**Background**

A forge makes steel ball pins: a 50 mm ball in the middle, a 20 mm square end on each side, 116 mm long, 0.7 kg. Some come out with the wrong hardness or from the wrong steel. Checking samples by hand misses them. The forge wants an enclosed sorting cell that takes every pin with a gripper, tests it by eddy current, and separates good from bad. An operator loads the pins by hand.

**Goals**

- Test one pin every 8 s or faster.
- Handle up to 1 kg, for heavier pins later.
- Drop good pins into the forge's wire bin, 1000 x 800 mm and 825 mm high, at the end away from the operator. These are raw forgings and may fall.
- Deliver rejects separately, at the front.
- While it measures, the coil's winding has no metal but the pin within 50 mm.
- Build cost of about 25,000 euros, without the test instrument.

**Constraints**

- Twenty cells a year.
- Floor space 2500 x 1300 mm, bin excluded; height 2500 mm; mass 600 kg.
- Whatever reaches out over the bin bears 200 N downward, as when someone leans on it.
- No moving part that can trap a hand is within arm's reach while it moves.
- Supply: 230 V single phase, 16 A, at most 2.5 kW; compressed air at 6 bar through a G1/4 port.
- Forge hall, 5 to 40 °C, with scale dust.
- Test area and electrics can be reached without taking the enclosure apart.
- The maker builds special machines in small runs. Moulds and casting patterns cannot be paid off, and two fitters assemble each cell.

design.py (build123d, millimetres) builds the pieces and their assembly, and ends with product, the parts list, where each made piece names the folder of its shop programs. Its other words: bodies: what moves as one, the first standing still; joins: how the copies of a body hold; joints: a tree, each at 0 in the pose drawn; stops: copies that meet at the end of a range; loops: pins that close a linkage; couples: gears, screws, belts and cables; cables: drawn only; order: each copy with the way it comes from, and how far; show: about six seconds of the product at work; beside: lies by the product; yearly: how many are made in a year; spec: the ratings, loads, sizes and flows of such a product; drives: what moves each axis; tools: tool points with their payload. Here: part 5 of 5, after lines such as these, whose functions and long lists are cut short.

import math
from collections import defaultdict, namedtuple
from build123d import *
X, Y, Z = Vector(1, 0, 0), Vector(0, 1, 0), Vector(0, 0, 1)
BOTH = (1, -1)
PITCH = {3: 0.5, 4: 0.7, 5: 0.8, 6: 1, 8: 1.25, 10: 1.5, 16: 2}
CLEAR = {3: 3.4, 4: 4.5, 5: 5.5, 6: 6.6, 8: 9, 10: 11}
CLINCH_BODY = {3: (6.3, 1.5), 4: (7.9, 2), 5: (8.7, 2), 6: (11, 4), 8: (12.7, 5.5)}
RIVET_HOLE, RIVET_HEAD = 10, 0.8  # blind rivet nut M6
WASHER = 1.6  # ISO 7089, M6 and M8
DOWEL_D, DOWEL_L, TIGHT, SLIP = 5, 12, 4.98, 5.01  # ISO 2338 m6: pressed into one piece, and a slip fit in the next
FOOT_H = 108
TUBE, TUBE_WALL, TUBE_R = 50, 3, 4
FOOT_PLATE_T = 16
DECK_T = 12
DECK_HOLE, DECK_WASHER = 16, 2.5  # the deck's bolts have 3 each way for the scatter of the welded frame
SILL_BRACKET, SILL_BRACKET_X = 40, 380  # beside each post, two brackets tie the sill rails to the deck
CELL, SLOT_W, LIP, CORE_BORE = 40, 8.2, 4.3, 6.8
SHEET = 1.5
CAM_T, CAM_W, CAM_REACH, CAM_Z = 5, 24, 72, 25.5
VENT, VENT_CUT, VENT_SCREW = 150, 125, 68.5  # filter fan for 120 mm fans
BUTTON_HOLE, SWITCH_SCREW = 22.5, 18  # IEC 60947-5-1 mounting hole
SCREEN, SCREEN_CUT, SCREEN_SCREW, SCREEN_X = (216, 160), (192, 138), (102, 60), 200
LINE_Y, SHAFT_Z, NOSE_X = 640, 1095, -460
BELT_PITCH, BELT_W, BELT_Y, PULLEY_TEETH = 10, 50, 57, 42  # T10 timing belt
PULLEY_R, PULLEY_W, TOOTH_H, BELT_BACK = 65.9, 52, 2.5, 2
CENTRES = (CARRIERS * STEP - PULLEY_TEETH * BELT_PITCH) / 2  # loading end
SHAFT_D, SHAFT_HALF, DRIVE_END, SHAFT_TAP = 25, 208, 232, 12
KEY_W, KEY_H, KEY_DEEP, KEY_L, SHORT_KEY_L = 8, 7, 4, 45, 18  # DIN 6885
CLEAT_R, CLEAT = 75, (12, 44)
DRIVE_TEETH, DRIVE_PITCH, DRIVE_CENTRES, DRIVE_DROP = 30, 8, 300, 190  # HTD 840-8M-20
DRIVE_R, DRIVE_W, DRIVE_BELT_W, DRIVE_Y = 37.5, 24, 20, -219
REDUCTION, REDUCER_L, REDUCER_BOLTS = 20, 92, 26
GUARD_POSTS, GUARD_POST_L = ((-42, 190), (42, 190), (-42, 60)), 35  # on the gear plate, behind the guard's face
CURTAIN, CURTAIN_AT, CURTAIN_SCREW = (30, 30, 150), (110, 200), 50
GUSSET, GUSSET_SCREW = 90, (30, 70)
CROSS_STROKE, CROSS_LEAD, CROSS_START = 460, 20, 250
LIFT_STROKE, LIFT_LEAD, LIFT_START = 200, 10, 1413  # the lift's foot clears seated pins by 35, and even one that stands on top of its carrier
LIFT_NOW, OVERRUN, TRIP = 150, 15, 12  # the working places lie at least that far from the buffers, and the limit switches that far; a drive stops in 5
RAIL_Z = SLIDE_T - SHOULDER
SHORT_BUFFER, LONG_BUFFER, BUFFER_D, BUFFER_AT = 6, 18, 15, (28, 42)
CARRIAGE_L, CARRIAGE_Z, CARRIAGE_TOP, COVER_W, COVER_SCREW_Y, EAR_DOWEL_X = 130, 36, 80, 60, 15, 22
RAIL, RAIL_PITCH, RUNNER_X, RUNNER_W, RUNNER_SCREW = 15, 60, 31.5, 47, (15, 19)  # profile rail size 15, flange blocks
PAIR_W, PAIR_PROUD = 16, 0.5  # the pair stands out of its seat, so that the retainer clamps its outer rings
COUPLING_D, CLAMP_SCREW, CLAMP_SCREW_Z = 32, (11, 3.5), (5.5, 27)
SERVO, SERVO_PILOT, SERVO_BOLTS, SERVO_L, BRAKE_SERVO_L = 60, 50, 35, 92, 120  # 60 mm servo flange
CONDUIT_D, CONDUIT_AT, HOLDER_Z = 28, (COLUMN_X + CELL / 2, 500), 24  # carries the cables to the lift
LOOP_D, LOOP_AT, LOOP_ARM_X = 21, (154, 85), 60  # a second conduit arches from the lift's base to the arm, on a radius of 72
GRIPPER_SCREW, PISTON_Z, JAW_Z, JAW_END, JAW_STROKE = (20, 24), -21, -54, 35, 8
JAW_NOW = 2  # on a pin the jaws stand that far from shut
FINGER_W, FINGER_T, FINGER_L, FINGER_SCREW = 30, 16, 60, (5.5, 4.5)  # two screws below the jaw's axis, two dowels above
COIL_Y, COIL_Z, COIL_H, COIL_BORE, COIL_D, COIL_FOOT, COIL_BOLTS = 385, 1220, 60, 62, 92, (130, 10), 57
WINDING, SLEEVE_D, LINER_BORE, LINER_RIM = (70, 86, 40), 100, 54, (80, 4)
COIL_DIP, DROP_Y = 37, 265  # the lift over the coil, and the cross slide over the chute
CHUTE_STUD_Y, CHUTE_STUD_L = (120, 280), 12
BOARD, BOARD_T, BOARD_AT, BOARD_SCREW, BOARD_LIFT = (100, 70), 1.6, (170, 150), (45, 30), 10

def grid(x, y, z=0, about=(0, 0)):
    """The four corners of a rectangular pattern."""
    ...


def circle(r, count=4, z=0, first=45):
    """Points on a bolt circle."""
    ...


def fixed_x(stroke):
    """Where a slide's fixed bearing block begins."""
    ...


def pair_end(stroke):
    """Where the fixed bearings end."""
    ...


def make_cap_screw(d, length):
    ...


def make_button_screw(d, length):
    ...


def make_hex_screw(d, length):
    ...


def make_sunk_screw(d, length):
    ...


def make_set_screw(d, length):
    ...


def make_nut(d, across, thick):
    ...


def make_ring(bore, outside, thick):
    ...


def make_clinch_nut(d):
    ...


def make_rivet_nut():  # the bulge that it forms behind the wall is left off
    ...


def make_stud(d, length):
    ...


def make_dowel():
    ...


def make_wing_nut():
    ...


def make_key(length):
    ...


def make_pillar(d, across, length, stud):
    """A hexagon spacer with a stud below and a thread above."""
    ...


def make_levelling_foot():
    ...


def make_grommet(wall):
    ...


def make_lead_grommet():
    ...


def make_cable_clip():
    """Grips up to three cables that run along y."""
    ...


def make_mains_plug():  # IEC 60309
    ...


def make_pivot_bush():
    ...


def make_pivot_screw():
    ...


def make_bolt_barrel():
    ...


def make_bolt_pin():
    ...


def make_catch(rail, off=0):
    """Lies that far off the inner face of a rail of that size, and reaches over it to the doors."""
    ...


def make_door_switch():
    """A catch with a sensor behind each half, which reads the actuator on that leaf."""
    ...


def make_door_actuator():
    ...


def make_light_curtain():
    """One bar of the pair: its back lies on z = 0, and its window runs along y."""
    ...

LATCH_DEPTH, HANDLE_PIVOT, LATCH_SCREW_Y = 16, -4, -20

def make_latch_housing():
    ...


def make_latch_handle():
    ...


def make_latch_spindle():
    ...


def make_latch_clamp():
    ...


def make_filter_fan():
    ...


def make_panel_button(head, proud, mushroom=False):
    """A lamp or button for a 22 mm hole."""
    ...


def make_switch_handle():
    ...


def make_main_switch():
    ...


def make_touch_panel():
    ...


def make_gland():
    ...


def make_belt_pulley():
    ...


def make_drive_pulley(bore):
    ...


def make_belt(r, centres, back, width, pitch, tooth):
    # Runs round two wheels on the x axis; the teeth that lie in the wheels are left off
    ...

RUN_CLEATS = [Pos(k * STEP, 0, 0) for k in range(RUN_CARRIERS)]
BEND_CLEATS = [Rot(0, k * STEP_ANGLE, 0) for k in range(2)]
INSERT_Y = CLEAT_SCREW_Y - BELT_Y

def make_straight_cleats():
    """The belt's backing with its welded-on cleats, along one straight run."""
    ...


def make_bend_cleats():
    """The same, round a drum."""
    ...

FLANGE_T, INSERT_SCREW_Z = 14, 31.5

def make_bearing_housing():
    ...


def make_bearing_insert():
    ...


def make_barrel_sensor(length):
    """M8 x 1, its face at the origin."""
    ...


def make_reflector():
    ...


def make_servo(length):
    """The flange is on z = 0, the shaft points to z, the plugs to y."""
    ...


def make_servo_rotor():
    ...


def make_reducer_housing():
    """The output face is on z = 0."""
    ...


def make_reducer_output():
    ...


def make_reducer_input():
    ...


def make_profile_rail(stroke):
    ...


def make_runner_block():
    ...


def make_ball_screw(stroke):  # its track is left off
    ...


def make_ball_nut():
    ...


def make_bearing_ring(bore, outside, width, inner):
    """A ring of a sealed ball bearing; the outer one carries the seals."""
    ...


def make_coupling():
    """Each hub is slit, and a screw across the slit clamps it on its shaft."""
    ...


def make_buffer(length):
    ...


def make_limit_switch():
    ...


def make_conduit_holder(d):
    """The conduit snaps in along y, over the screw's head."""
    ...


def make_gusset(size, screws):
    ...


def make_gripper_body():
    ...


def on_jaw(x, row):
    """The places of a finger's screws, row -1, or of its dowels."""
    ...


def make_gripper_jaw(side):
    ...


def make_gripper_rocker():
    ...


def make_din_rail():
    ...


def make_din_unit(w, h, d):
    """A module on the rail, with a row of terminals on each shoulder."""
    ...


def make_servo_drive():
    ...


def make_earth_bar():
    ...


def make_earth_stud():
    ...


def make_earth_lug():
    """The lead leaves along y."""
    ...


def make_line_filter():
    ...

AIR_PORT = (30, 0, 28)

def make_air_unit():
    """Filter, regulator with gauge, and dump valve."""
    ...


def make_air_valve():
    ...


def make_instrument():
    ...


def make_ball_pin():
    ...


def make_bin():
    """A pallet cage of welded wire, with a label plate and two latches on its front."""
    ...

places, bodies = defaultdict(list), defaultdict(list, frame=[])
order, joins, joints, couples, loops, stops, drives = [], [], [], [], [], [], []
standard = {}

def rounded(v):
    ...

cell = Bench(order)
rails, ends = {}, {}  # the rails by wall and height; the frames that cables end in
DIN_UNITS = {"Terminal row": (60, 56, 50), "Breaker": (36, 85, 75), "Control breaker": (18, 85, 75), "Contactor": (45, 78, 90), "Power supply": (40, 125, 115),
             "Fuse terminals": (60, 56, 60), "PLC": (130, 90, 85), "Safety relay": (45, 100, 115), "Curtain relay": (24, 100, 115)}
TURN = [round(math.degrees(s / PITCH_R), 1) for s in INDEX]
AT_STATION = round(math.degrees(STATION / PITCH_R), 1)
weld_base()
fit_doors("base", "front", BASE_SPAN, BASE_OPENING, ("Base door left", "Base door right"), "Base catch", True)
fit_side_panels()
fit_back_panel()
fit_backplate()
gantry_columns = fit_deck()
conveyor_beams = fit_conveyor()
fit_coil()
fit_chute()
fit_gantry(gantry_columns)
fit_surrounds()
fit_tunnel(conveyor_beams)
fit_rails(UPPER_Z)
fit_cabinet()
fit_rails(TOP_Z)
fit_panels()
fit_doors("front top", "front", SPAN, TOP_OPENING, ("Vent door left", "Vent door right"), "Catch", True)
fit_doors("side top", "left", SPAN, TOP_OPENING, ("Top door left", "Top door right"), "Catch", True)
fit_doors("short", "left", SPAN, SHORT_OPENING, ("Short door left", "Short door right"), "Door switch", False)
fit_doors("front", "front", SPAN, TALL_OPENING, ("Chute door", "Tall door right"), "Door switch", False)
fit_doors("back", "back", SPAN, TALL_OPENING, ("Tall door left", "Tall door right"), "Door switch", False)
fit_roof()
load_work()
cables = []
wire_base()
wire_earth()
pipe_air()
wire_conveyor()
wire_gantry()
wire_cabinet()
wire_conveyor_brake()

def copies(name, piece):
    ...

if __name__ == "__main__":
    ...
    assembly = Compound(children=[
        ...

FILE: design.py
        *copies("Clinch nut M3", make_clinch_nut(3)),  # Clinch nut M3
        *copies("Clinch nut M4", make_clinch_nut(4)),  # Clinch nut M4
        *copies("Clinch nut M5", make_clinch_nut(5)),  # Clinch nut M5
        *copies("Clinch nut M6", make_clinch_nut(6)),  # Clinch nut M6
        *copies("Clinch nut M8", make_clinch_nut(8)),  # Clinch nut M8
        *copies("Clinch stud", make_stud(6, CHUTE_STUD_L)),  # Clinch stud
        *copies("Actuator stud", make_stud(3, 16)),  # Actuator stud
        *copies("Actuator nut", make_nut(3, 5.5, 4)),  # Actuator nut
        *copies("Dowel", make_dowel()),  # Dowel
        *copies("Wing nut", make_wing_nut()),  # Wing nut
        *copies("Rivet nut", make_rivet_nut()),  # Rivet nut
        *copies("Earth stud", make_earth_stud()),  # Earth stud
        *copies("Earth lug", make_earth_lug()),  # Earth lug
        *copies("Earth nut", make_nut(6, 10, 7)),  # Earth nut
        *copies("Cam washer", make_ring(5.3, 15, 1.2)),  # Cam washer
        *copies("Washer M6", make_ring(6.4, 12, WASHER)),  # Washer M6
        *copies("Washer M8", make_ring(8.4, 16, WASHER)),  # Washer M8
        *copies("Washer M10", make_ring(10.5, 20, 2)),  # Washer M10
        *copies("Deck washer", make_ring(10.5, 30, DECK_WASHER)),  # Deck washer
        *copies("Shim", make_ring(CLEAR[6], 20, WASHER)),  # Shim
        *copies("Foot nut", make_nut(16, 24, 8)),  # Foot nut
        *copies("Gland nut", make_nut(16, 22, 5)),  # Gland nut
        *copies("Sensor nut", make_nut(8, 13, 4)),  # Sensor nut
        *copies("Button nut", make_ring(22, 29, 6)),  # Button nut
        *copies("Lock nut", make_nut(12, 17, 8)),  # Lock nut
        *copies("Nylon screw", make_cap_screw(6, 25)),  # Nylon screw
        *copies("Long nylon screw", make_cap_screw(6, 30)),  # Long nylon screw
        *copies("Key", make_key(KEY_L)),  # Key
        *copies("Short key", make_key(SHORT_KEY_L)),  # Short key
        *copies("Guard pillar", make_pillar(5, 8, GUARD_POST_L, 8)),  # Guard pillar
        *copies("Board pillar", make_pillar(3, 5.5, BOARD_LIFT, 5)),  # Board pillar
        *copies("Levelling foot", make_levelling_foot()),  # Levelling foot
        *copies("Deck grommet", make_grommet(DECK_T)),  # Deck grommet
        *copies("Floor grommet", make_grommet(SHEET)),  # Floor grommet
        *copies("Lead grommet", make_lead_grommet()),  # Lead grommet
        *copies("Cable clip", make_cable_clip()),  # Cable clip
        *copies("Mains plug", make_mains_plug()),  # Mains plug
        *copies("Pivot bush", make_pivot_bush()),  # Pivot bush
        *copies("Pivot screw", make_pivot_screw()),  # Pivot screw
        *copies("Bolt barrel", make_bolt_barrel()),  # Bolt barrel
        *copies("Bolt pin", make_bolt_pin()),  # Bolt pin
        *copies("Base catch", make_catch(TUBE, RIVET_HEAD)),  # Base catch
        *copies("Catch", make_catch(CELL)),  # Catch
        *copies("Door switch", make_door_switch()),  # Door switch
        *copies("Door actuator", make_door_actuator()),  # Door actuator
        *copies("Light curtain", make_light_curtain()),  # Light curtain
        *copies("Latch housing", make_latch_housing()),  # Latch housing
        *copies("Latch handle", make_latch_handle()),  # Latch handle
        *copies("Latch spindle", make_latch_spindle()),  # Latch spindle
        *copies("Latch clamp", make_latch_clamp()),  # Latch clamp
        *copies("Filter fan", make_filter_fan()),  # Filter fan
        *copies("Lamp", make_panel_button(29, 18)),  # Lamp
        *copies("Reset button", make_panel_button(29, 12)),  # Reset button
        *copies("Stop button", make_panel_button(40, 34, mushroom=True)),  # Stop button
        *copies("Switch handle", make_switch_handle()),  # Switch handle
        *copies("Main switch", make_main_switch()),  # Main switch
        *copies("Touch panel", make_touch_panel()),  # Touch panel
        *copies("Mains gland", make_gland()),  # Mains gland
        *copies("Wall gland", make_gland()),  # Wall gland
        *copies("Belt pulley", make_belt_pulley()),  # Belt pulley
        *copies("Shaft pulley", make_drive_pulley(SHAFT_D)),  # Shaft pulley
        *copies("Reducer pulley", make_drive_pulley(14)),  # Reducer pulley
        *copies("Belt", make_belt(PULLEY_R, CENTRES, BELT_BACK, BELT_W, BELT_PITCH, TOOTH_H)),  # Belt
        *copies("Drive belt", make_belt(DRIVE_R, DRIVE_CENTRES, 2.4, DRIVE_BELT_W, DRIVE_PITCH, 3.3)),  # Drive belt
        *copies("Straight cleats", make_straight_cleats()),  # Straight cleats
        *copies("Bend cleats", make_bend_cleats()),  # Bend cleats
        *copies("Bearing housing", make_bearing_housing()),  # Bearing housing
        *copies("Bearing insert", make_bearing_insert()),  # Bearing insert
        *copies("Light barrier", make_barrel_sensor(30)),  # Light barrier
        *copies("Chute sensor", make_barrel_sensor(30)),  # Chute sensor
        *copies("Reflector", make_reflector()),  # Reflector
        *copies("Home switch", make_barrel_sensor(50)),  # Home switch
        *copies("Servo", make_servo(SERVO_L)),  # Servo
        *copies("Servo rotor", make_servo_rotor()),  # Servo rotor
        *copies("Brake servo", make_servo(BRAKE_SERVO_L)),  # Brake servo
        *copies("Brake servo rotor", make_servo_rotor()),  # Brake servo rotor
        *copies("Reducer housing", make_reducer_housing()),  # Reducer housing
        *copies("Reducer output", make_reducer_output()),  # Reducer output
        *copies("Reducer input", make_reducer_input()),  # Reducer input
        *copies("Cross guide rail", make_profile_rail(CROSS_STROKE)),  # Cross guide rail
        *copies("Lift guide rail", make_profile_rail(LIFT_STROKE)),  # Lift guide rail
        *copies("Runner block", make_runner_block()),  # Runner block
        *copies("Cross ball screw", make_ball_screw(CROSS_STROKE)),  # Cross ball screw
        *copies("Lift ball screw", make_ball_screw(LIFT_STROKE)),  # Lift ball screw
        *copies("Cross ball nut", make_ball_nut()),  # Cross ball nut
        *copies("Lift ball nut", make_ball_nut()),  # Lift ball nut
        *copies("Floating bearing outer", make_bearing_ring(10, 26, 8, inner=False)),  # Floating bearing outer
        *copies("Floating bearing inner", make_bearing_ring(10, 26, 8, inner=True)),  # Floating bearing inner
        *copies("Fixed bearing outer", make_bearing_ring(12, 28, PAIR_W, inner=False)),  # Fixed bearing outer
        *copies("Fixed bearing inner", make_bearing_ring(12, 28, PAIR_W, inner=True)),  # Fixed bearing inner
        *copies("Coupling", make_coupling()),  # Coupling
        *copies("Short buffer", make_buffer(SHORT_BUFFER)),  # Short buffer
        *copies("Long buffer", make_buffer(LONG_BUFFER)),  # Long buffer
        *copies("Limit switch", make_limit_switch()),  # Limit switch
        *copies("Conduit holder", make_conduit_holder(CONDUIT_D)),  # Conduit holder
        *copies("Small conduit holder", make_conduit_holder(LOOP_D)),  # Small conduit holder
        *copies("Gusset", make_gusset(GUSSET, GUSSET_SCREW)),  # Gusset
        *copies("Sill bracket", make_gusset(SILL_BRACKET, [SILL_BRACKET / 2])),  # Sill bracket
        *copies("Gripper body", make_gripper_body()),  # Gripper body
        *copies("Gripper piston jaw", make_gripper_jaw(1)),  # Gripper piston jaw
        *copies("Gripper jaw", make_gripper_jaw(-1)),  # Gripper jaw
        *copies("Gripper rocker", make_gripper_rocker()),  # Gripper rocker
        *copies("Coil winding", make_ring(*WINDING)),  # Coil winding
        *copies("DIN rail", make_din_rail()),  # DIN rail
        *copies("Terminal row", make_din_unit(*DIN_UNITS["Terminal row"])),  # Terminal row
        *copies("Breaker", make_din_unit(*DIN_UNITS["Breaker"])),  # Breaker
        *copies("Control breaker", make_din_unit(*DIN_UNITS["Control breaker"])),  # Control breaker
        *copies("Contactor", make_din_unit(*DIN_UNITS["Contactor"])),  # Contactor

        *copies("Power supply", make_din_unit(*DIN_UNITS["Power supply"])),  # Power supply
        *copies("Fuse terminals", make_din_unit(*DIN_UNITS["Fuse terminals"])),  # Fuse terminals
        *copies("PLC", make_din_unit(*DIN_UNITS["PLC"])),  # PLC
        *copies("Safety relay", make_din_unit(*DIN_UNITS["Safety relay"])),  # Safety relay
        *copies("Curtain relay", make_din_unit(*DIN_UNITS["Curtain relay"])),  # Curtain relay
        *copies("Servo drive", make_servo_drive()),  # Servo drive
        *copies("Earth bar", make_earth_bar()),  # Earth bar
        *copies("Line filter", make_line_filter()),  # Line filter
        *copies("Air unit", make_air_unit()),  # Air unit
        *copies("Air valve", make_air_valve()),  # Air valve
        *copies("Eddy current instrument", make_instrument()),  # Eddy current instrument
        *copies("Ball pin", make_ball_pin()),  # Ball pin
        *copies("Bin", make_bin()),  # Bin
        *copies("Button screw M3x5", make_button_screw(3, 5)),  # Button screw M3x5
        *copies("Button screw M3x6", make_button_screw(3, 6)),  # Button screw M3x6
        *copies("Button screw M4x6", make_button_screw(4, 6)),  # Button screw M4x6
        *copies("Button screw M4x8", make_button_screw(4, 8)),  # Button screw M4x8
        *copies("Button screw M4x10", make_button_screw(4, 10)),  # Button screw M4x10
        *copies("Button screw M4x14", make_button_screw(4, 14)),  # Button screw M4x14
        *copies("Button screw M5x8", make_button_screw(5, 8)),  # Button screw M5x8
        *copies("Button screw M5x10", make_button_screw(5, 10)),  # Button screw M5x10
        *copies("Button screw M5x12", make_button_screw(5, 12)),  # Button screw M5x12
        *copies("Button screw M5x16", make_button_screw(5, 16)),  # Button screw M5x16
        *copies("Button screw M5x20", make_button_screw(5, 20)),  # Button screw M5x20
        *copies("Button screw M6x10", make_button_screw(6, 10)),  # Button screw M6x10
        *copies("Button screw M6x12", make_button_screw(6, 12)),  # Button screw M6x12
        *copies("Button screw M6x16", make_button_screw(6, 16)),  # Button screw M6x16
        *copies("Button screw M6x20", make_button_screw(6, 20)),  # Button screw M6x20
        *copies("Button screw M8x12", make_button_screw(8, 12)),  # Button screw M8x12
        *copies("Button screw M8x16", make_button_screw(8, 16)),  # Button screw M8x16
        *copies("Button screw M8x20", make_button_screw(8, 20)),  # Button screw M8x20
        *copies("Cap screw M3x12", make_cap_screw(3, 12)),  # Cap screw M3x12
        *copies("Cap screw M4x12", make_cap_screw(4, 12)),  # Cap screw M4x12
        *copies("Cap screw M4x20", make_cap_screw(4, 20)),  # Cap screw M4x20
        *copies("Cap screw M5x8", make_cap_screw(5, 8)),  # Cap screw M5x8
        *copies("Cap screw M5x16", make_cap_screw(5, 16)),  # Cap screw M5x16
        *copies("Cap screw M5x25", make_cap_screw(5, 25)),  # Cap screw M5x25
        *copies("Cap screw M5x30", make_cap_screw(5, 30)),  # Cap screw M5x30
        *copies("Cap screw M5x40", make_cap_screw(5, 40)),  # Cap screw M5x40
        *copies("Cap screw M6x16", make_cap_screw(6, 16)),  # Cap screw M6x16
        *copies("Cap screw M6x18", make_cap_screw(6, 18)),  # Cap screw M6x18
        *copies("Cap screw M6x20", make_cap_screw(6, 20)),  # Cap screw M6x20
        *copies("Cap screw M6x30", make_cap_screw(6, 30)),  # Cap screw M6x30
        *copies("Cap screw M6x40", make_cap_screw(6, 40)),  # Cap screw M6x40
        *copies("Cap screw M6x45", make_cap_screw(6, 45)),  # Cap screw M6x45
        *copies("Cap screw M8x16", make_cap_screw(8, 16)),  # Cap screw M8x16
        *copies("Cap screw M8x25", make_cap_screw(8, 25)),  # Cap screw M8x25
        *copies("Cap screw M8x30", make_cap_screw(8, 30)),  # Cap screw M8x30
        *copies("Cap screw M8x50", make_cap_screw(8, 50)),  # Cap screw M8x50
        *copies("Cap screw M8x60", make_cap_screw(8, 60)),  # Cap screw M8x60
        *copies("Cap screw M8x100", make_cap_screw(8, 100)),  # Cap screw M8x100
        *copies("Cap screw M10x25", make_cap_screw(10, 25)),  # Cap screw M10x25
        *copies("Cap screw M10x30", make_cap_screw(10, 30)),  # Cap screw M10x30
        *copies("Hex screw M6x50", make_hex_screw(6, 50)),  # Hex screw M6x50
        *copies("Set screw M5x6", make_set_screw(5, 6)),  # Set screw M5x6
        *copies("Set screw M6x5", make_set_screw(6, 5)),  # Set screw M6x5
        *copies("Set screw M6x12", make_set_screw(6, 12)),  # Set screw M6x12
        *copies("Set screw M8x12", make_set_screw(8, 12)),  # Set screw M8x12
        *copies("Sunk screw M5x10", make_sunk_screw(5, 10)),  # Sunk screw M5x10
        *copies("Sunk screw M5x20", make_sunk_screw(5, 20)),  # Sunk screw M5x20
        *copies("Sunk screw M6x25", make_sunk_screw(6, 25)),  # Sunk screw M6x25
    ])

STEEL, DC01, C45, STAINLESS, GALVANISED = "mild steel S235", "steel DC01", "steel C45", "stainless steel 304", "galvanised steel DX51D"
ALUMINIUM, ALUMINIUM_SHEET, PROFILE, ACETAL, ACRYLIC, POLYCARBONATE = "aluminium 6061-T6", "aluminium 5052-H32", "aluminium 6063-T6", "acetal (POM)", "acrylic", "PC"
GREEN, YELLOW, ANODISED, DARK = "#38b044 paint", "#f7cb12 paint", "anodised aluminium", "#3c3c40 anodised aluminium"
BLACK, WHITE, GREY, RED, CLEAR_SHEET = "black plastic", "#eeeeea plastic", "#c9c9c6 plastic", "#c4241f plastic", "clear"
MADE = {
    "Base leg": (STEEL, GREEN),
    "Foot plate": (STEEL, GREEN),
    "Base rail": (STEEL, GREEN),
    "Base door rail": (STEEL, GREEN),
    "Cross rail": (STEEL, GREEN),
    "Deck pad": (STEEL, GREEN),
    "Base floor": (DC01, GREEN),
    "Deck": (STEEL, "#6b6b70 paint"),
    "Post": (PROFILE, ANODISED),
    "Rail": (PROFILE, ANODISED),
    "Door rail": (PROFILE, ANODISED),
    "Roof": (DC01, GREEN),
    "Cabinet floor": (DC01, GREEN),
    "Vent door left": (DC01, GREEN),
    "Vent door right": (DC01, GREEN),
    "Top door left": (DC01, GREEN),
    "Top door right": (DC01, GREEN),
    "Short door left": (DC01, GREEN),
    "Short door right": (DC01, GREEN),
    "Chute door": (DC01, GREEN),
    "Tall door left": (DC01, GREEN),
    "Tall door right": (DC01, GREEN),
    "Base door left": (DC01, GREEN),
    "Base door right": (DC01, GREEN),
    "Switch recess": (DC01, GREEN),
    "Tall pane": (ACRYLIC, CLEAR_SHEET),
    "Chute pane": (POLYCARBONATE, CLEAR_SHEET),
    "Short pane": (ACRYLIC, CLEAR_SHEET),
    "Port pane": (ACRYLIC, CLEAR_SHEET),
    "Latch cam": (STEEL, "zinc steel"),
    "Left side panel": (DC01, GREEN),
    "Right side panel": (DC01, GREEN),
    "Name plate": (ALUMINIUM_SHEET, "#55524e paint"),
    "Back panel": (DC01, GREEN),
    "Top panel": (DC01, GREEN),
    "Control panel": (DC01, GREEN),
    "Left surround": (DC01, GREEN),
    "Right surround": (DC01, GREEN),
    "Conveyor beam": (PROFILE, ANODISED),
    "Tie": (PROFILE, ANODISED),
    "Slider bed": (ALUMINIUM_SHEET, ANODISED),
    "Side guide": (ACETAL, "#1f7f38 plastic"),
    "End plate": (ALUMINIUM, ANODISED),
    "Tension block": (ALUMINIUM, ANODISED),
    "Nose shaft": (C45, "steel"),
    "Drive shaft": (C45, "steel"),
    "Drum": (ALUMINIUM, "#77797c anodised aluminium"),
    "Carrier plate": (ALUMINIUM, ANODISED),
    "Carrier": (ACETAL, BLACK),
    "Sensor hood": (STEEL, YELLOW),
    "Sensor bracket": (DC01, GREEN),
    "Return guard": (DC01, YELLOW),
    "Wear strip": (ACETAL, WHITE),
    "Conveyor stand": (ALUMINIUM, ANODISED),
    "Gear plate": (ALUMINIUM, ANODISED),
    "Spacer": (ALUMINIUM, ANODISED),
    "Guard back": (STEEL, YELLOW),
    "Drive guard": (DC01, YELLOW),
    "Column": (PROFILE, ANODISED),
    "Bridge": (PROFILE, ANODISED),
    "Bridge cap": (STEEL, GREEN),
    "Column strap": (STEEL, "zinc steel"),
    "Cross base": (ALUMINIUM, DARK),
    "Lift base": (ALUMINIUM, DARK),
    "Idle block": (ALUMINIUM, DARK),
    "Fixed block": (ALUMINIUM, DARK),
    "Retainer": (STEEL, "blackened steel"),
    "Motor plate": (ALUMINIUM, DARK),
    "Carriage": (ALUMINIUM, ANODISED),
    "Cross cover": (ALUMINIUM_SHEET, DARK),
    "Lift cover": (ALUMINIUM_SHEET, DARK),
    "Outrigger": (DC01, "zinc steel"),
    "Lift plate": (ALUMINIUM, ANODISED),
    "Gripper arm": (ALUMINIUM, ANODISED),
    "Finger": (ACETAL, BLACK),
    "Coil post": (ACETAL, BLACK),
    "Coil shelf": (ACETAL, BLACK),
    "Coil former": (ACETAL, BLACK),
    "Coil sleeve": (ACETAL, BLACK),
    "Coil liner": (ACETAL, WHITE),
    "Chute": (STAINLESS, "stainless steel"),
    "Chute stand": (STAINLESS, "stainless steel"),
    "Backplate": (GALVANISED, "zinc steel"),
    "Control rack": (GALVANISED, "zinc steel"),
    "Interface board": ("FR4", "green plastic"),
    "Clamp plate": (STEEL, GREEN),
    "Floor stiffener": (DC01, GREEN),
    "Hatch cover": (DC01, GREEN),
    "Sill guard": (DC01, GREEN),
    "Gate bracket": (DC01, GREEN),
    "Side cover": (STAINLESS, "stainless steel"),
    "Tail cover": (DC01, YELLOW),
    "Tail cheek": (DC01, YELLOW),
    "Tunnel": (ALUMINIUM_SHEET, ANODISED),
    "Loop plate": (STEEL, "zinc steel"),
    "Finger plate": (STAINLESS, "stainless steel"),
}


def thread(d, start, way, length, male=False, pitch=None):
    return {"male": male, "d": d, "pitch": pitch or PITCH[d], "from": rounded(Vector(start)), "to": rounded(Vector(start) + way * length)}


def taps(d, points, way, length):
    return [thread(d, p, way, length) for p in points]


def bought(name, material, finish, grams, threads=()):
    return {"bought": name, "material": material, "finish": finish, "grams": grams, "threads": list(threads)}


def cleat_inserts(where):
    return [thread(5, (at * Pos(0, s * INSERT_Y, CLEAT_R)).position, -Plane(at).z_dir, 6) for at in where for s in BOTH]


BELT = "polyurethane timing belt 50 T10 / 4400 with nylon-faced teeth, pin lock and 44 welded-on cleats"
LATCH_UNIT = "flush push-button latch with pop-out handle, 122 x 30"
BOLT_UNIT = "spring bolt M8 with rest position, pin 5, stroke 8"
SERVO_UNIT = "AC servo motor 230 V 400 W, 1.27 N m, 3000 rpm, 60 mm flange, absolute encoder"
REDUCER = "planetary reducer 60 mm, 20:1"
GRIPPER = "parallel gripper with double-acting air cylinder, bore 25, stroke 16, reed switches"
BUTTON_THREAD = [thread(22, (0, 0, 0), Z, 14, True, 1.5)]
BOUGHT = {
    **{f"Slot nut M{d}": bought(f"slot nut M{d} with spring ball, slot 8", "steel", "zinc steel", grams, taps(d, [(0, 0, -0.8)], -Z, 9.2)) for d, grams in ((4, 13), (6, 12), (8, 11))},
    **{f"Clinch nut M{d}": {"bought": f"CLINCH M{d}"} for d in (3, 4, 5, 6)},
    "Clinch nut M8": bought("self-clinching nut M8", "steel", "zinc steel", 4, taps(8, [(0, 0, -0.9)], Z, CLINCH_BODY[8][1] + 0.9)),
    "Clinch stud": {"bought": f"STUD M6x{CHUTE_STUD_L}", "material": "stainless steel 420", "finish": "stainless steel"},  # the hardened type, for stainless sheet
    "Actuator stud": {"bought": "STUD M3x16"},
    "Actuator nut": {"bought": "ISO10511 M3"},
    "Dowel": {"bought": f"ISO2338 {DOWEL_D}x{DOWEL_L}"},
    "Wing nut": {"bought": "DIN315 M6", "finish": "stainless steel"},
    "Rivet nut": bought("blind rivet nut M6, ribbed, low head", "steel", "zinc steel", 5, taps(6, [(0, 0, -4.5)], -Z, 7.5)),
    "Earth stud": bought("earthing weld stud M6 x 12 with contact flange", "steel", "copper", 4, [thread(6, (0, 0, 1), Z, 11, True)]),
    "Earth lug": bought("ring terminal M6, 2.5 mm2", "copper", "zinc steel", 2),
    "Earth nut": {"bought": "ISO7040 M6"},
    "Cam washer": bought("large washer ISO 7093, 5.3 x 15", "steel", "zinc steel", 1.5),
    "Washer M6": {"bought": "ISO7089 M6"},
    "Washer M8": {"bought": "ISO7089 M8"},
    "Washer M10": {"bought": "ISO7089 M10"},
    "Deck washer": bought("large washer ISO 7093, 10.5 x 30", "steel", "zinc steel", 12),
    "Shim": bought("self-adhesive shim 6.6 x 20 x 1.6", "steel", "zinc steel", 3.5),
    "Foot nut": {"bought": "ISO4035 M16"},
    "Sensor nut": {"bought": "ISO4035 M8x1"},
    "Gland nut": bought("gland lock nut M16 x 1.5", "brass", "chrome", 8, [thread(16, (0, 0, 0), Z, 5, pitch=1.5)]),
    "Button nut": bought("ring nut M22 x 1.5", "PA6", BLACK, 2, [thread(22, (0, 0, 0), Z, 6, pitch=1.5)]),
    "Lock nut": bought("precision lock nut M12 x 1", "steel", "blackened steel", 9, [thread(12, (0, 0, 0), Z, 8, pitch=1)]),
    "Nylon screw": bought("nylon cap screw M6 x 25", "PA6", WHITE, 1, [thread(6, (0, 0, 0), -Z, 25, True)]),
    "Long nylon screw": bought("nylon cap screw M6 x 30", "PA6", WHITE, 1, [thread(6, (0, 0, 0), -Z, 30, True)]),
    "Key": bought("parallel key DIN 6885 A 8 x 7 x 45", "steel", "steel", 19),
    "Short key": bought("parallel key DIN 6885 A 8 x 7 x 18", "steel", "steel", 7),
    "Guard pillar": bought("hexagon spacer M5 x 35, male-female", "steel", "zinc steel", 15, [thread(5, (0, 0, 0), -Z, 8, True), thread(5, (0, 0, GUARD_POST_L), -Z, 11)]),
    "Board pillar": bought("hexagon spacer M3 x 10, male-female", "brass", "brass", 2, [thread(3, (0, 0, 0), -Z, 5, True), thread(3, (0, 0, BOARD_LIFT), -Z, 7)]),
    "Levelling foot": bought("levelling foot 80, M16", "steel", "zinc steel", 480, [thread(16, (0, 0, 34), Z, FOOT_H + 6, True)]),
    "Deck grommet": bought("snap-in cable bushing 70 for 12 mm plate", "PA6", BLACK, 12),
    "Floor grommet": bought("snap-in cable bushing 70 for sheet", "PA6", BLACK, 5),
    "Lead grommet": bought("snap-in cable grommet 8 x 3", "PA6", BLACK, 0.3),
    "Cable clip": bought("self-adhesive cable clamp for three cables", "PA6", BLACK, 6),
    "Mains plug": bought("industrial mains plug 230 V 16 A with earth and cord grip", "PA6", "#2456b0 plastic", 130),
    "Pivot bush": bought("flanged plain bush 5 x 8 x 10 with crush ribs", "acetal (POM)", WHITE, 1),
    "Pivot screw": bought("pilot screw M6 with plain tip", "stainless steel 304", "stainless steel", 6, [thread(6, (0, 0, 0), -Z, 5, True)]),
    "Bolt barrel": bought(BOLT_UNIT, "steel", "zinc steel", 9, [thread(8, (0, 0, 0), -Z, 6.4, True)]),
    "Bolt pin": bought(BOLT_UNIT, "steel", "zinc steel", 10),
    "Base catch": bought("double magnetic door catch, reach 28", "PA6", BLACK, 90),
    "Catch": bought("double magnetic door catch, reach 18", "PA6", BLACK, 80),
    "Door switch": bought("two-channel magnetic safety switch 24 V with holding magnets, for double doors", "PA6", BLACK, 110),
    "Door actuator": bought("coded magnet for a safety switch, 30 x 17 x 9", "PA6", RED, 12),
    "Light curtain": bought("safety light curtain type 4, 14 mm resolution, 150 high, 24 V 2 W, sender or receiver", "aluminium", YELLOW, 200, taps(5, [(0, s * CURTAIN_SCREW) for s in BOTH], Z, 10)),
    "Latch housing": bought(LATCH_UNIT, "zinc", "chrome", 130, taps(4, [(0, LATCH_SCREW_Y, LATCH_DEPTH)], -Z, 10)),
    "Latch handle": bought(LATCH_UNIT, "zinc", "chrome", 35),
    "Latch spindle": bought(LATCH_UNIT, "zinc", "chrome", 18, taps(5, [(0, 0, CAM_Z + CAM_T - 0.1)], -Z, 10.9)),
    "Latch clamp": bought("rear clamp for a flush latch", "steel", "zinc steel", 25),
    "Filter fan": bought("filter fan 150 x 150, 24 V 5 W, with brass inserts", "ABS", GREY, 480, taps(4, grid(VENT_SCREW, VENT_SCREW), -Z, 7.5)),
    "Lamp": bought("LED pilot lamp 22 mm, 230 V 1 W", "PC", RED, 20, BUTTON_THREAD),
    "Reset button": bought("push button 22 mm, 24 V", "PA6", "#2456b0 plastic", 35, BUTTON_THREAD),
    "Stop button": bought("emergency stop button 22 mm, two channels, 24 V", "PA6", RED, 55, BUTTON_THREAD),
    "Switch handle": bought("padlockable rotary handle", "PA6", "#a82a24 plastic", 70, taps(4, grid(SWITCH_SCREW, SWITCH_SCREW), Z, 10)),
    "Main switch": bought("load break switch 2-pole, 230 V 25 A", "PA6", BLACK, 130),
    "Touch panel": bought("touch panel 7 inch, 24 V 8 W, with brass inserts", "ABS", "#26282c plastic", 650, taps(4, grid(*SCREEN_SCREW), -Z, 5.5)),
    "Mains gland": bought("cable gland M16 x 1.5", "PA6", BLACK, 8, [thread(16, (0, 0, 0), -Z, 8, True, 1.5)]),
    "Wall gland": bought("cable gland M16 x 1.5", "PA6", BLACK, 8, [thread(16, (0, 0, 0), -Z, 8, True, 1.5)]),
    "Belt pulley": bought("timing pulley T10, 42 teeth, for 50 mm belt, bore 25 with keyway", "aluminium", "aluminium", 1050),
    "Shaft pulley": bought("timing pulley HTD 30-8M-20, bore 25 with keyway", "steel", "blackened steel", 690, taps(6, [(4 - DRIVE_R, 0, 0)], X, DRIVE_R - 4 - SHAFT_D / 2)),
    "Reducer pulley": bought("timing pulley HTD 30-8M-20 without flanges, bore 14 with keyway", "steel", "blackened steel", 720, taps(6, [(4 - DRIVE_R, 0, 0)], X, DRIVE_R - 4 - 7)),
    "Belt": bought(BELT, "TPU", WHITE, 900),
    "Straight cleats": bought(BELT, "TPU", WHITE, 150, cleat_inserts(RUN_CLEATS)),
    "Bend cleats": bought(BELT, "TPU", WHITE, 14, cleat_inserts(BEND_CLEATS)),
    "Drive belt": bought("timing belt HTD 840-8M-20", "rubber CR", "black rubber", 95),
    "Bearing housing": bought("flange ball bearing unit UCF205", "cast iron", "#435452 paint", 700),
    "Bearing insert": bought("flange ball bearing unit UCF205", "steel", "steel", 100, taps(6, [(-SHAFT_D / 2, 0, INSERT_SCREW_Z)], -X, 4.5)),
    "Light barrier": bought("through-beam sensor M8, 24 V", "stainless steel 304", "stainless steel", 12, [thread(8, (0, 0, 0), Z, 30, True, 1)]),
    "Chute sensor": bought("polarised retro-reflective sensor M8, range 1000, 24 V", "stainless steel 304", "stainless steel", 12, [thread(8, (0, 0, 0), Z, 30, True, 1)]),
    "Reflector": bought("round microprism reflector, 20 mm", ACRYLIC, "#c0281e plastic", 1.5),
    "Home switch": bought("inductive sensor M8 for all metals, range 3, 24 V", "stainless steel 304", "stainless steel", 18, [thread(8, (0, 0, 0), Z, 50, True, 1)]),
    "Servo": bought(SERVO_UNIT, "aluminium", "#202024 paint", 850),
    "Servo rotor": bought(SERVO_UNIT, "steel", "steel", 300),
    "Brake servo": bought(SERVO_UNIT + ", 24 V spring brake 1.5 N m", "aluminium", "#202024 paint", 1200),
    "Brake servo rotor": bought(SERVO_UNIT + ", 24 V spring brake 1.5 N m", "steel", "steel", 300),
    "Reducer housing": bought(REDUCER, "steel", "#2a2a2e paint", 750, taps(5, circle(REDUCER_BOLTS), -Z, 12) + taps(5, circle(SERVO_BOLTS, z=-REDUCER_L), Z, 12)),
    "Reducer output": bought(REDUCER, "steel", "steel", 220),
    "Reducer input": bought(REDUCER, "steel", "steel", 130, taps(5, [(0, -15, 16 - REDUCER_L)], Y, 8)),
    "Cross guide rail": bought("profile rail size 15, 610 long", "steel", "steel", 885),
    "Lift guide rail": bought("profile rail size 15, 350 long", "steel", "steel", 510),
    "Runner block": bought("linear guide flange block size 15, with wipers", "steel", "steel", 170, taps(5, grid(*RUNNER_SCREW, CARRIAGE_Z - RAIL_Z), -Z, 9)),
    **{f"{title} ball {part}": bought(f"ball screw 16 x {lead} with flange nut, ends machined", "steel", "steel", grams, threads)
       for title, lead, stroke in (("Cross", CROSS_LEAD, CROSS_STROKE), ("Lift", LIFT_LEAD, LIFT_STROKE))
       for part, grams, threads in (("screw", round(1.4 * (fixed_x(stroke) + 30)), [thread(12, (0, 0, pair_end(stroke) - 1), Z, 10, True, 1)]), ("nut", 230, ()))},
    "Floating bearing outer": {"bought": "BEARING 6000"},
    "Floating bearing inner": {"bought": "BEARING 6000"},
    "Fixed bearing outer": bought("angular contact ball bearing pair 7001 DF, sealed", "steel", "steel", 30),
    "Fixed bearing inner": bought("angular contact ball bearing pair 7001 DF, sealed", "steel", "steel", 14),
    "Coupling": bought("bellows coupling 32 x 35 with clamp hubs, 5 N m, bores 10 and 14", "aluminium", "aluminium", 50, taps(4, [(CLAMP_SCREW[0], -0.5, z) for z in CLAMP_SCREW_Z], -Y, 9)),
    "Short buffer": bought("rubber buffer 15 x 6, M4 stud", "rubber NBR", "black rubber", 3, [thread(4, (0, 0, 0), -Z, 8, True)]),
    "Long buffer": bought("polyurethane buffer 15 x 18, 90 Shore A, M4 stud", "TPU", "black rubber", 6, [thread(4, (0, 0, 0), -Z, 8, True)]),
    "Limit switch": bought("inductive block sensor, range 4, 24 V", "PA6", "#e07818 plastic", 15),
    "Conduit holder": bought("holder for 28 mm corrugated conduit", "PA6", BLACK, 8),
    "Small conduit holder": bought("holder for 21 mm corrugated conduit", "PA6", BLACK, 6),
    "Sill bracket": bought("corner bracket 40 x 40 x 40 for slot profile", "aluminium", "aluminium", 55),
    "Gusset": bought("corner bracket 90 x 90 x 40 for slot profile", "aluminium", "aluminium", 190),
    "Gripper body": bought(GRIPPER, "aluminium", ANODISED, 290, taps(5, grid(*GRIPPER_SCREW), -Z, 8)),
    "Gripper piston jaw": bought(GRIPPER, "aluminium", DARK, 90, taps(5, on_jaw(JAW_END, -1), -X, 14)),
    "Gripper jaw": bought(GRIPPER, "aluminium", DARK, 42, taps(5, on_jaw(-JAW_END, -1), X, 14)),
    "Gripper rocker": bought(GRIPPER, "steel", "steel", 5),
    "Coil winding": bought("enamelled copper wire 0.4 mm, field and pick-up windings", "copper", "copper", 420),
    "DIN rail": bought("DIN rail 35 x 7.5", "steel", "zinc steel", 115),
    "Terminal row": bought("row of DIN rail terminals with earth terminal, 230 V 24 A", "PA6", GREY, 120),
    "Breaker": bought("circuit breaker 2-pole C16, 230 V", "PA6", WHITE, 220),
    "Control breaker": bought("circuit breaker 1-pole with neutral C4, 230 V", "PA6", WHITE, 120),
    "Fuse terminals": bought("row of DIN rail fuse terminals, 24 V 2 A", "PA6", GREY, 130),
    "Earth bar": bought("earth bar with thirteen screw terminals", "brass", "brass", 200),
    "Contactor": bought("contactor 230 V 18 A with mirror contact, coil 24 V", "PA6", GREY, 480),
    "Power supply": bought("DIN rail power supply 230 V to 24 V 5 A", "aluminium", "aluminium", 600),
    "PLC": bought("PLC 24 V 10 W, 24 inputs, 16 outputs, fieldbus master", "ABS", "#34373c plastic", 520),
    "Safety relay": bought("two-channel safety relay 24 V 4 W, with instant and delayed contacts", "PA6", "#f2c811 plastic", 350),
    "Curtain relay": bought("two-channel safety relay 24 V 3 W", "PA6", "#f2c811 plastic", 200),
    "Servo drive": bought("servo drive 230 V 400 W, 2.8 A, 10 A peak, 24 V logic supply, safe torque off", "ABS", "#2c2e33 plastic", 850),
    "Line filter": bought("line filter 230 V 16 A", "steel", "zinc steel", 380),
    "Air unit": bought("air filter, regulator with gauge and dump valve, G1/4, 24 V", "aluminium", "#d5d5d0 paint", 520, [thread(13.157, AIR_PORT, -X, 11, pitch=1.337)]),
    "Air valve": bought("5/2 double-solenoid valve with holding check valves, 24 V 2 W", "aluminium", "aluminium", 330),
    "Eddy current instrument": bought("eddy-current structure tester, 230 V 60 W", "steel", "#cfd2d4 paint", 6000),
    "Ball pin": {**bought("forged ball pin 50 x 116", "steel", "#77746e steel", 700), "prop": True},
    "Bin": {**bought("wire mesh pallet cage 1000 x 800", "steel", "#6d6a62 steel", 30000), "prop": True},
}

product = {
    "name": "Eddy-current sorting cell for ball pins",
    "yearly": 20,
    "pieces": {
        **{name: {"folder": name.lower().replace(" ", "_"), "material": material, "finish": finish} for name, (material, finish) in MADE.items()},
        **standard,
        **{name: v for name, v in BOUGHT.items() if name in places},
    },
    "bodies": dict(bodies),
    "joins": joins,
    "joints": joints,
    "stops": stops,
    "loops": loops,
    "couples": couples,
    "drives": drives,
    "tools": [{"on": "Gripper body-1", "at": rounded(ends["gripper"].point((0, 0, JAW_Z - FINGER_L + 12))), "payload_kg": 1}],
    "cables": cables,
    "order": order,
    "show": [
        {"move": {"conveyor": AT_STATION}, "seconds": 0.4},
        {"move": {"lift": OVERRUN - LIFT_NOW}, "seconds": 0.6},
        {"move": {"jaw": JAW_STROKE - JAW_NOW}, "seconds": 0.2},
        {"move": {"jaw": 0}, "seconds": 0.2},
        {"move": {"lift": LIFT_STROKE - OVERRUN - LIFT_NOW}, "seconds": 0.7},
        {"move": {"cross": COIL_Y - LINE_Y}, "seconds": 0.7},
        {"move": {"lift": COIL_DIP - LIFT_NOW}, "seconds": 0.6},
        {"move": {"lift": 0}, "seconds": 0.6},
        {"move": {"cross": DROP_Y - LINE_Y, "conveyor": TURN[1]}, "seconds": 0.8},
        {"move": {"lift": OVERRUN - LIFT_NOW}, "seconds": 0.6},
        {"move": {"jaw": JAW_STROKE - JAW_NOW}, "seconds": 0.3},
    ],
    "beside": ["Bin-1"],
    "spec": {
        "grams": 450000,
        "volts": 230,
        "watts": 2500,
        "mates": [["Air unit-1", "G1/4"]],
        "loads": [{"on": "End plate-1", "newtons": 200, "way": [0, 0, -1]}],
    },
}
product["pieces"]["Foot plate"]["threads"] = taps(16, [(0, 0, 0)], Z, FOOT_PLATE_T)
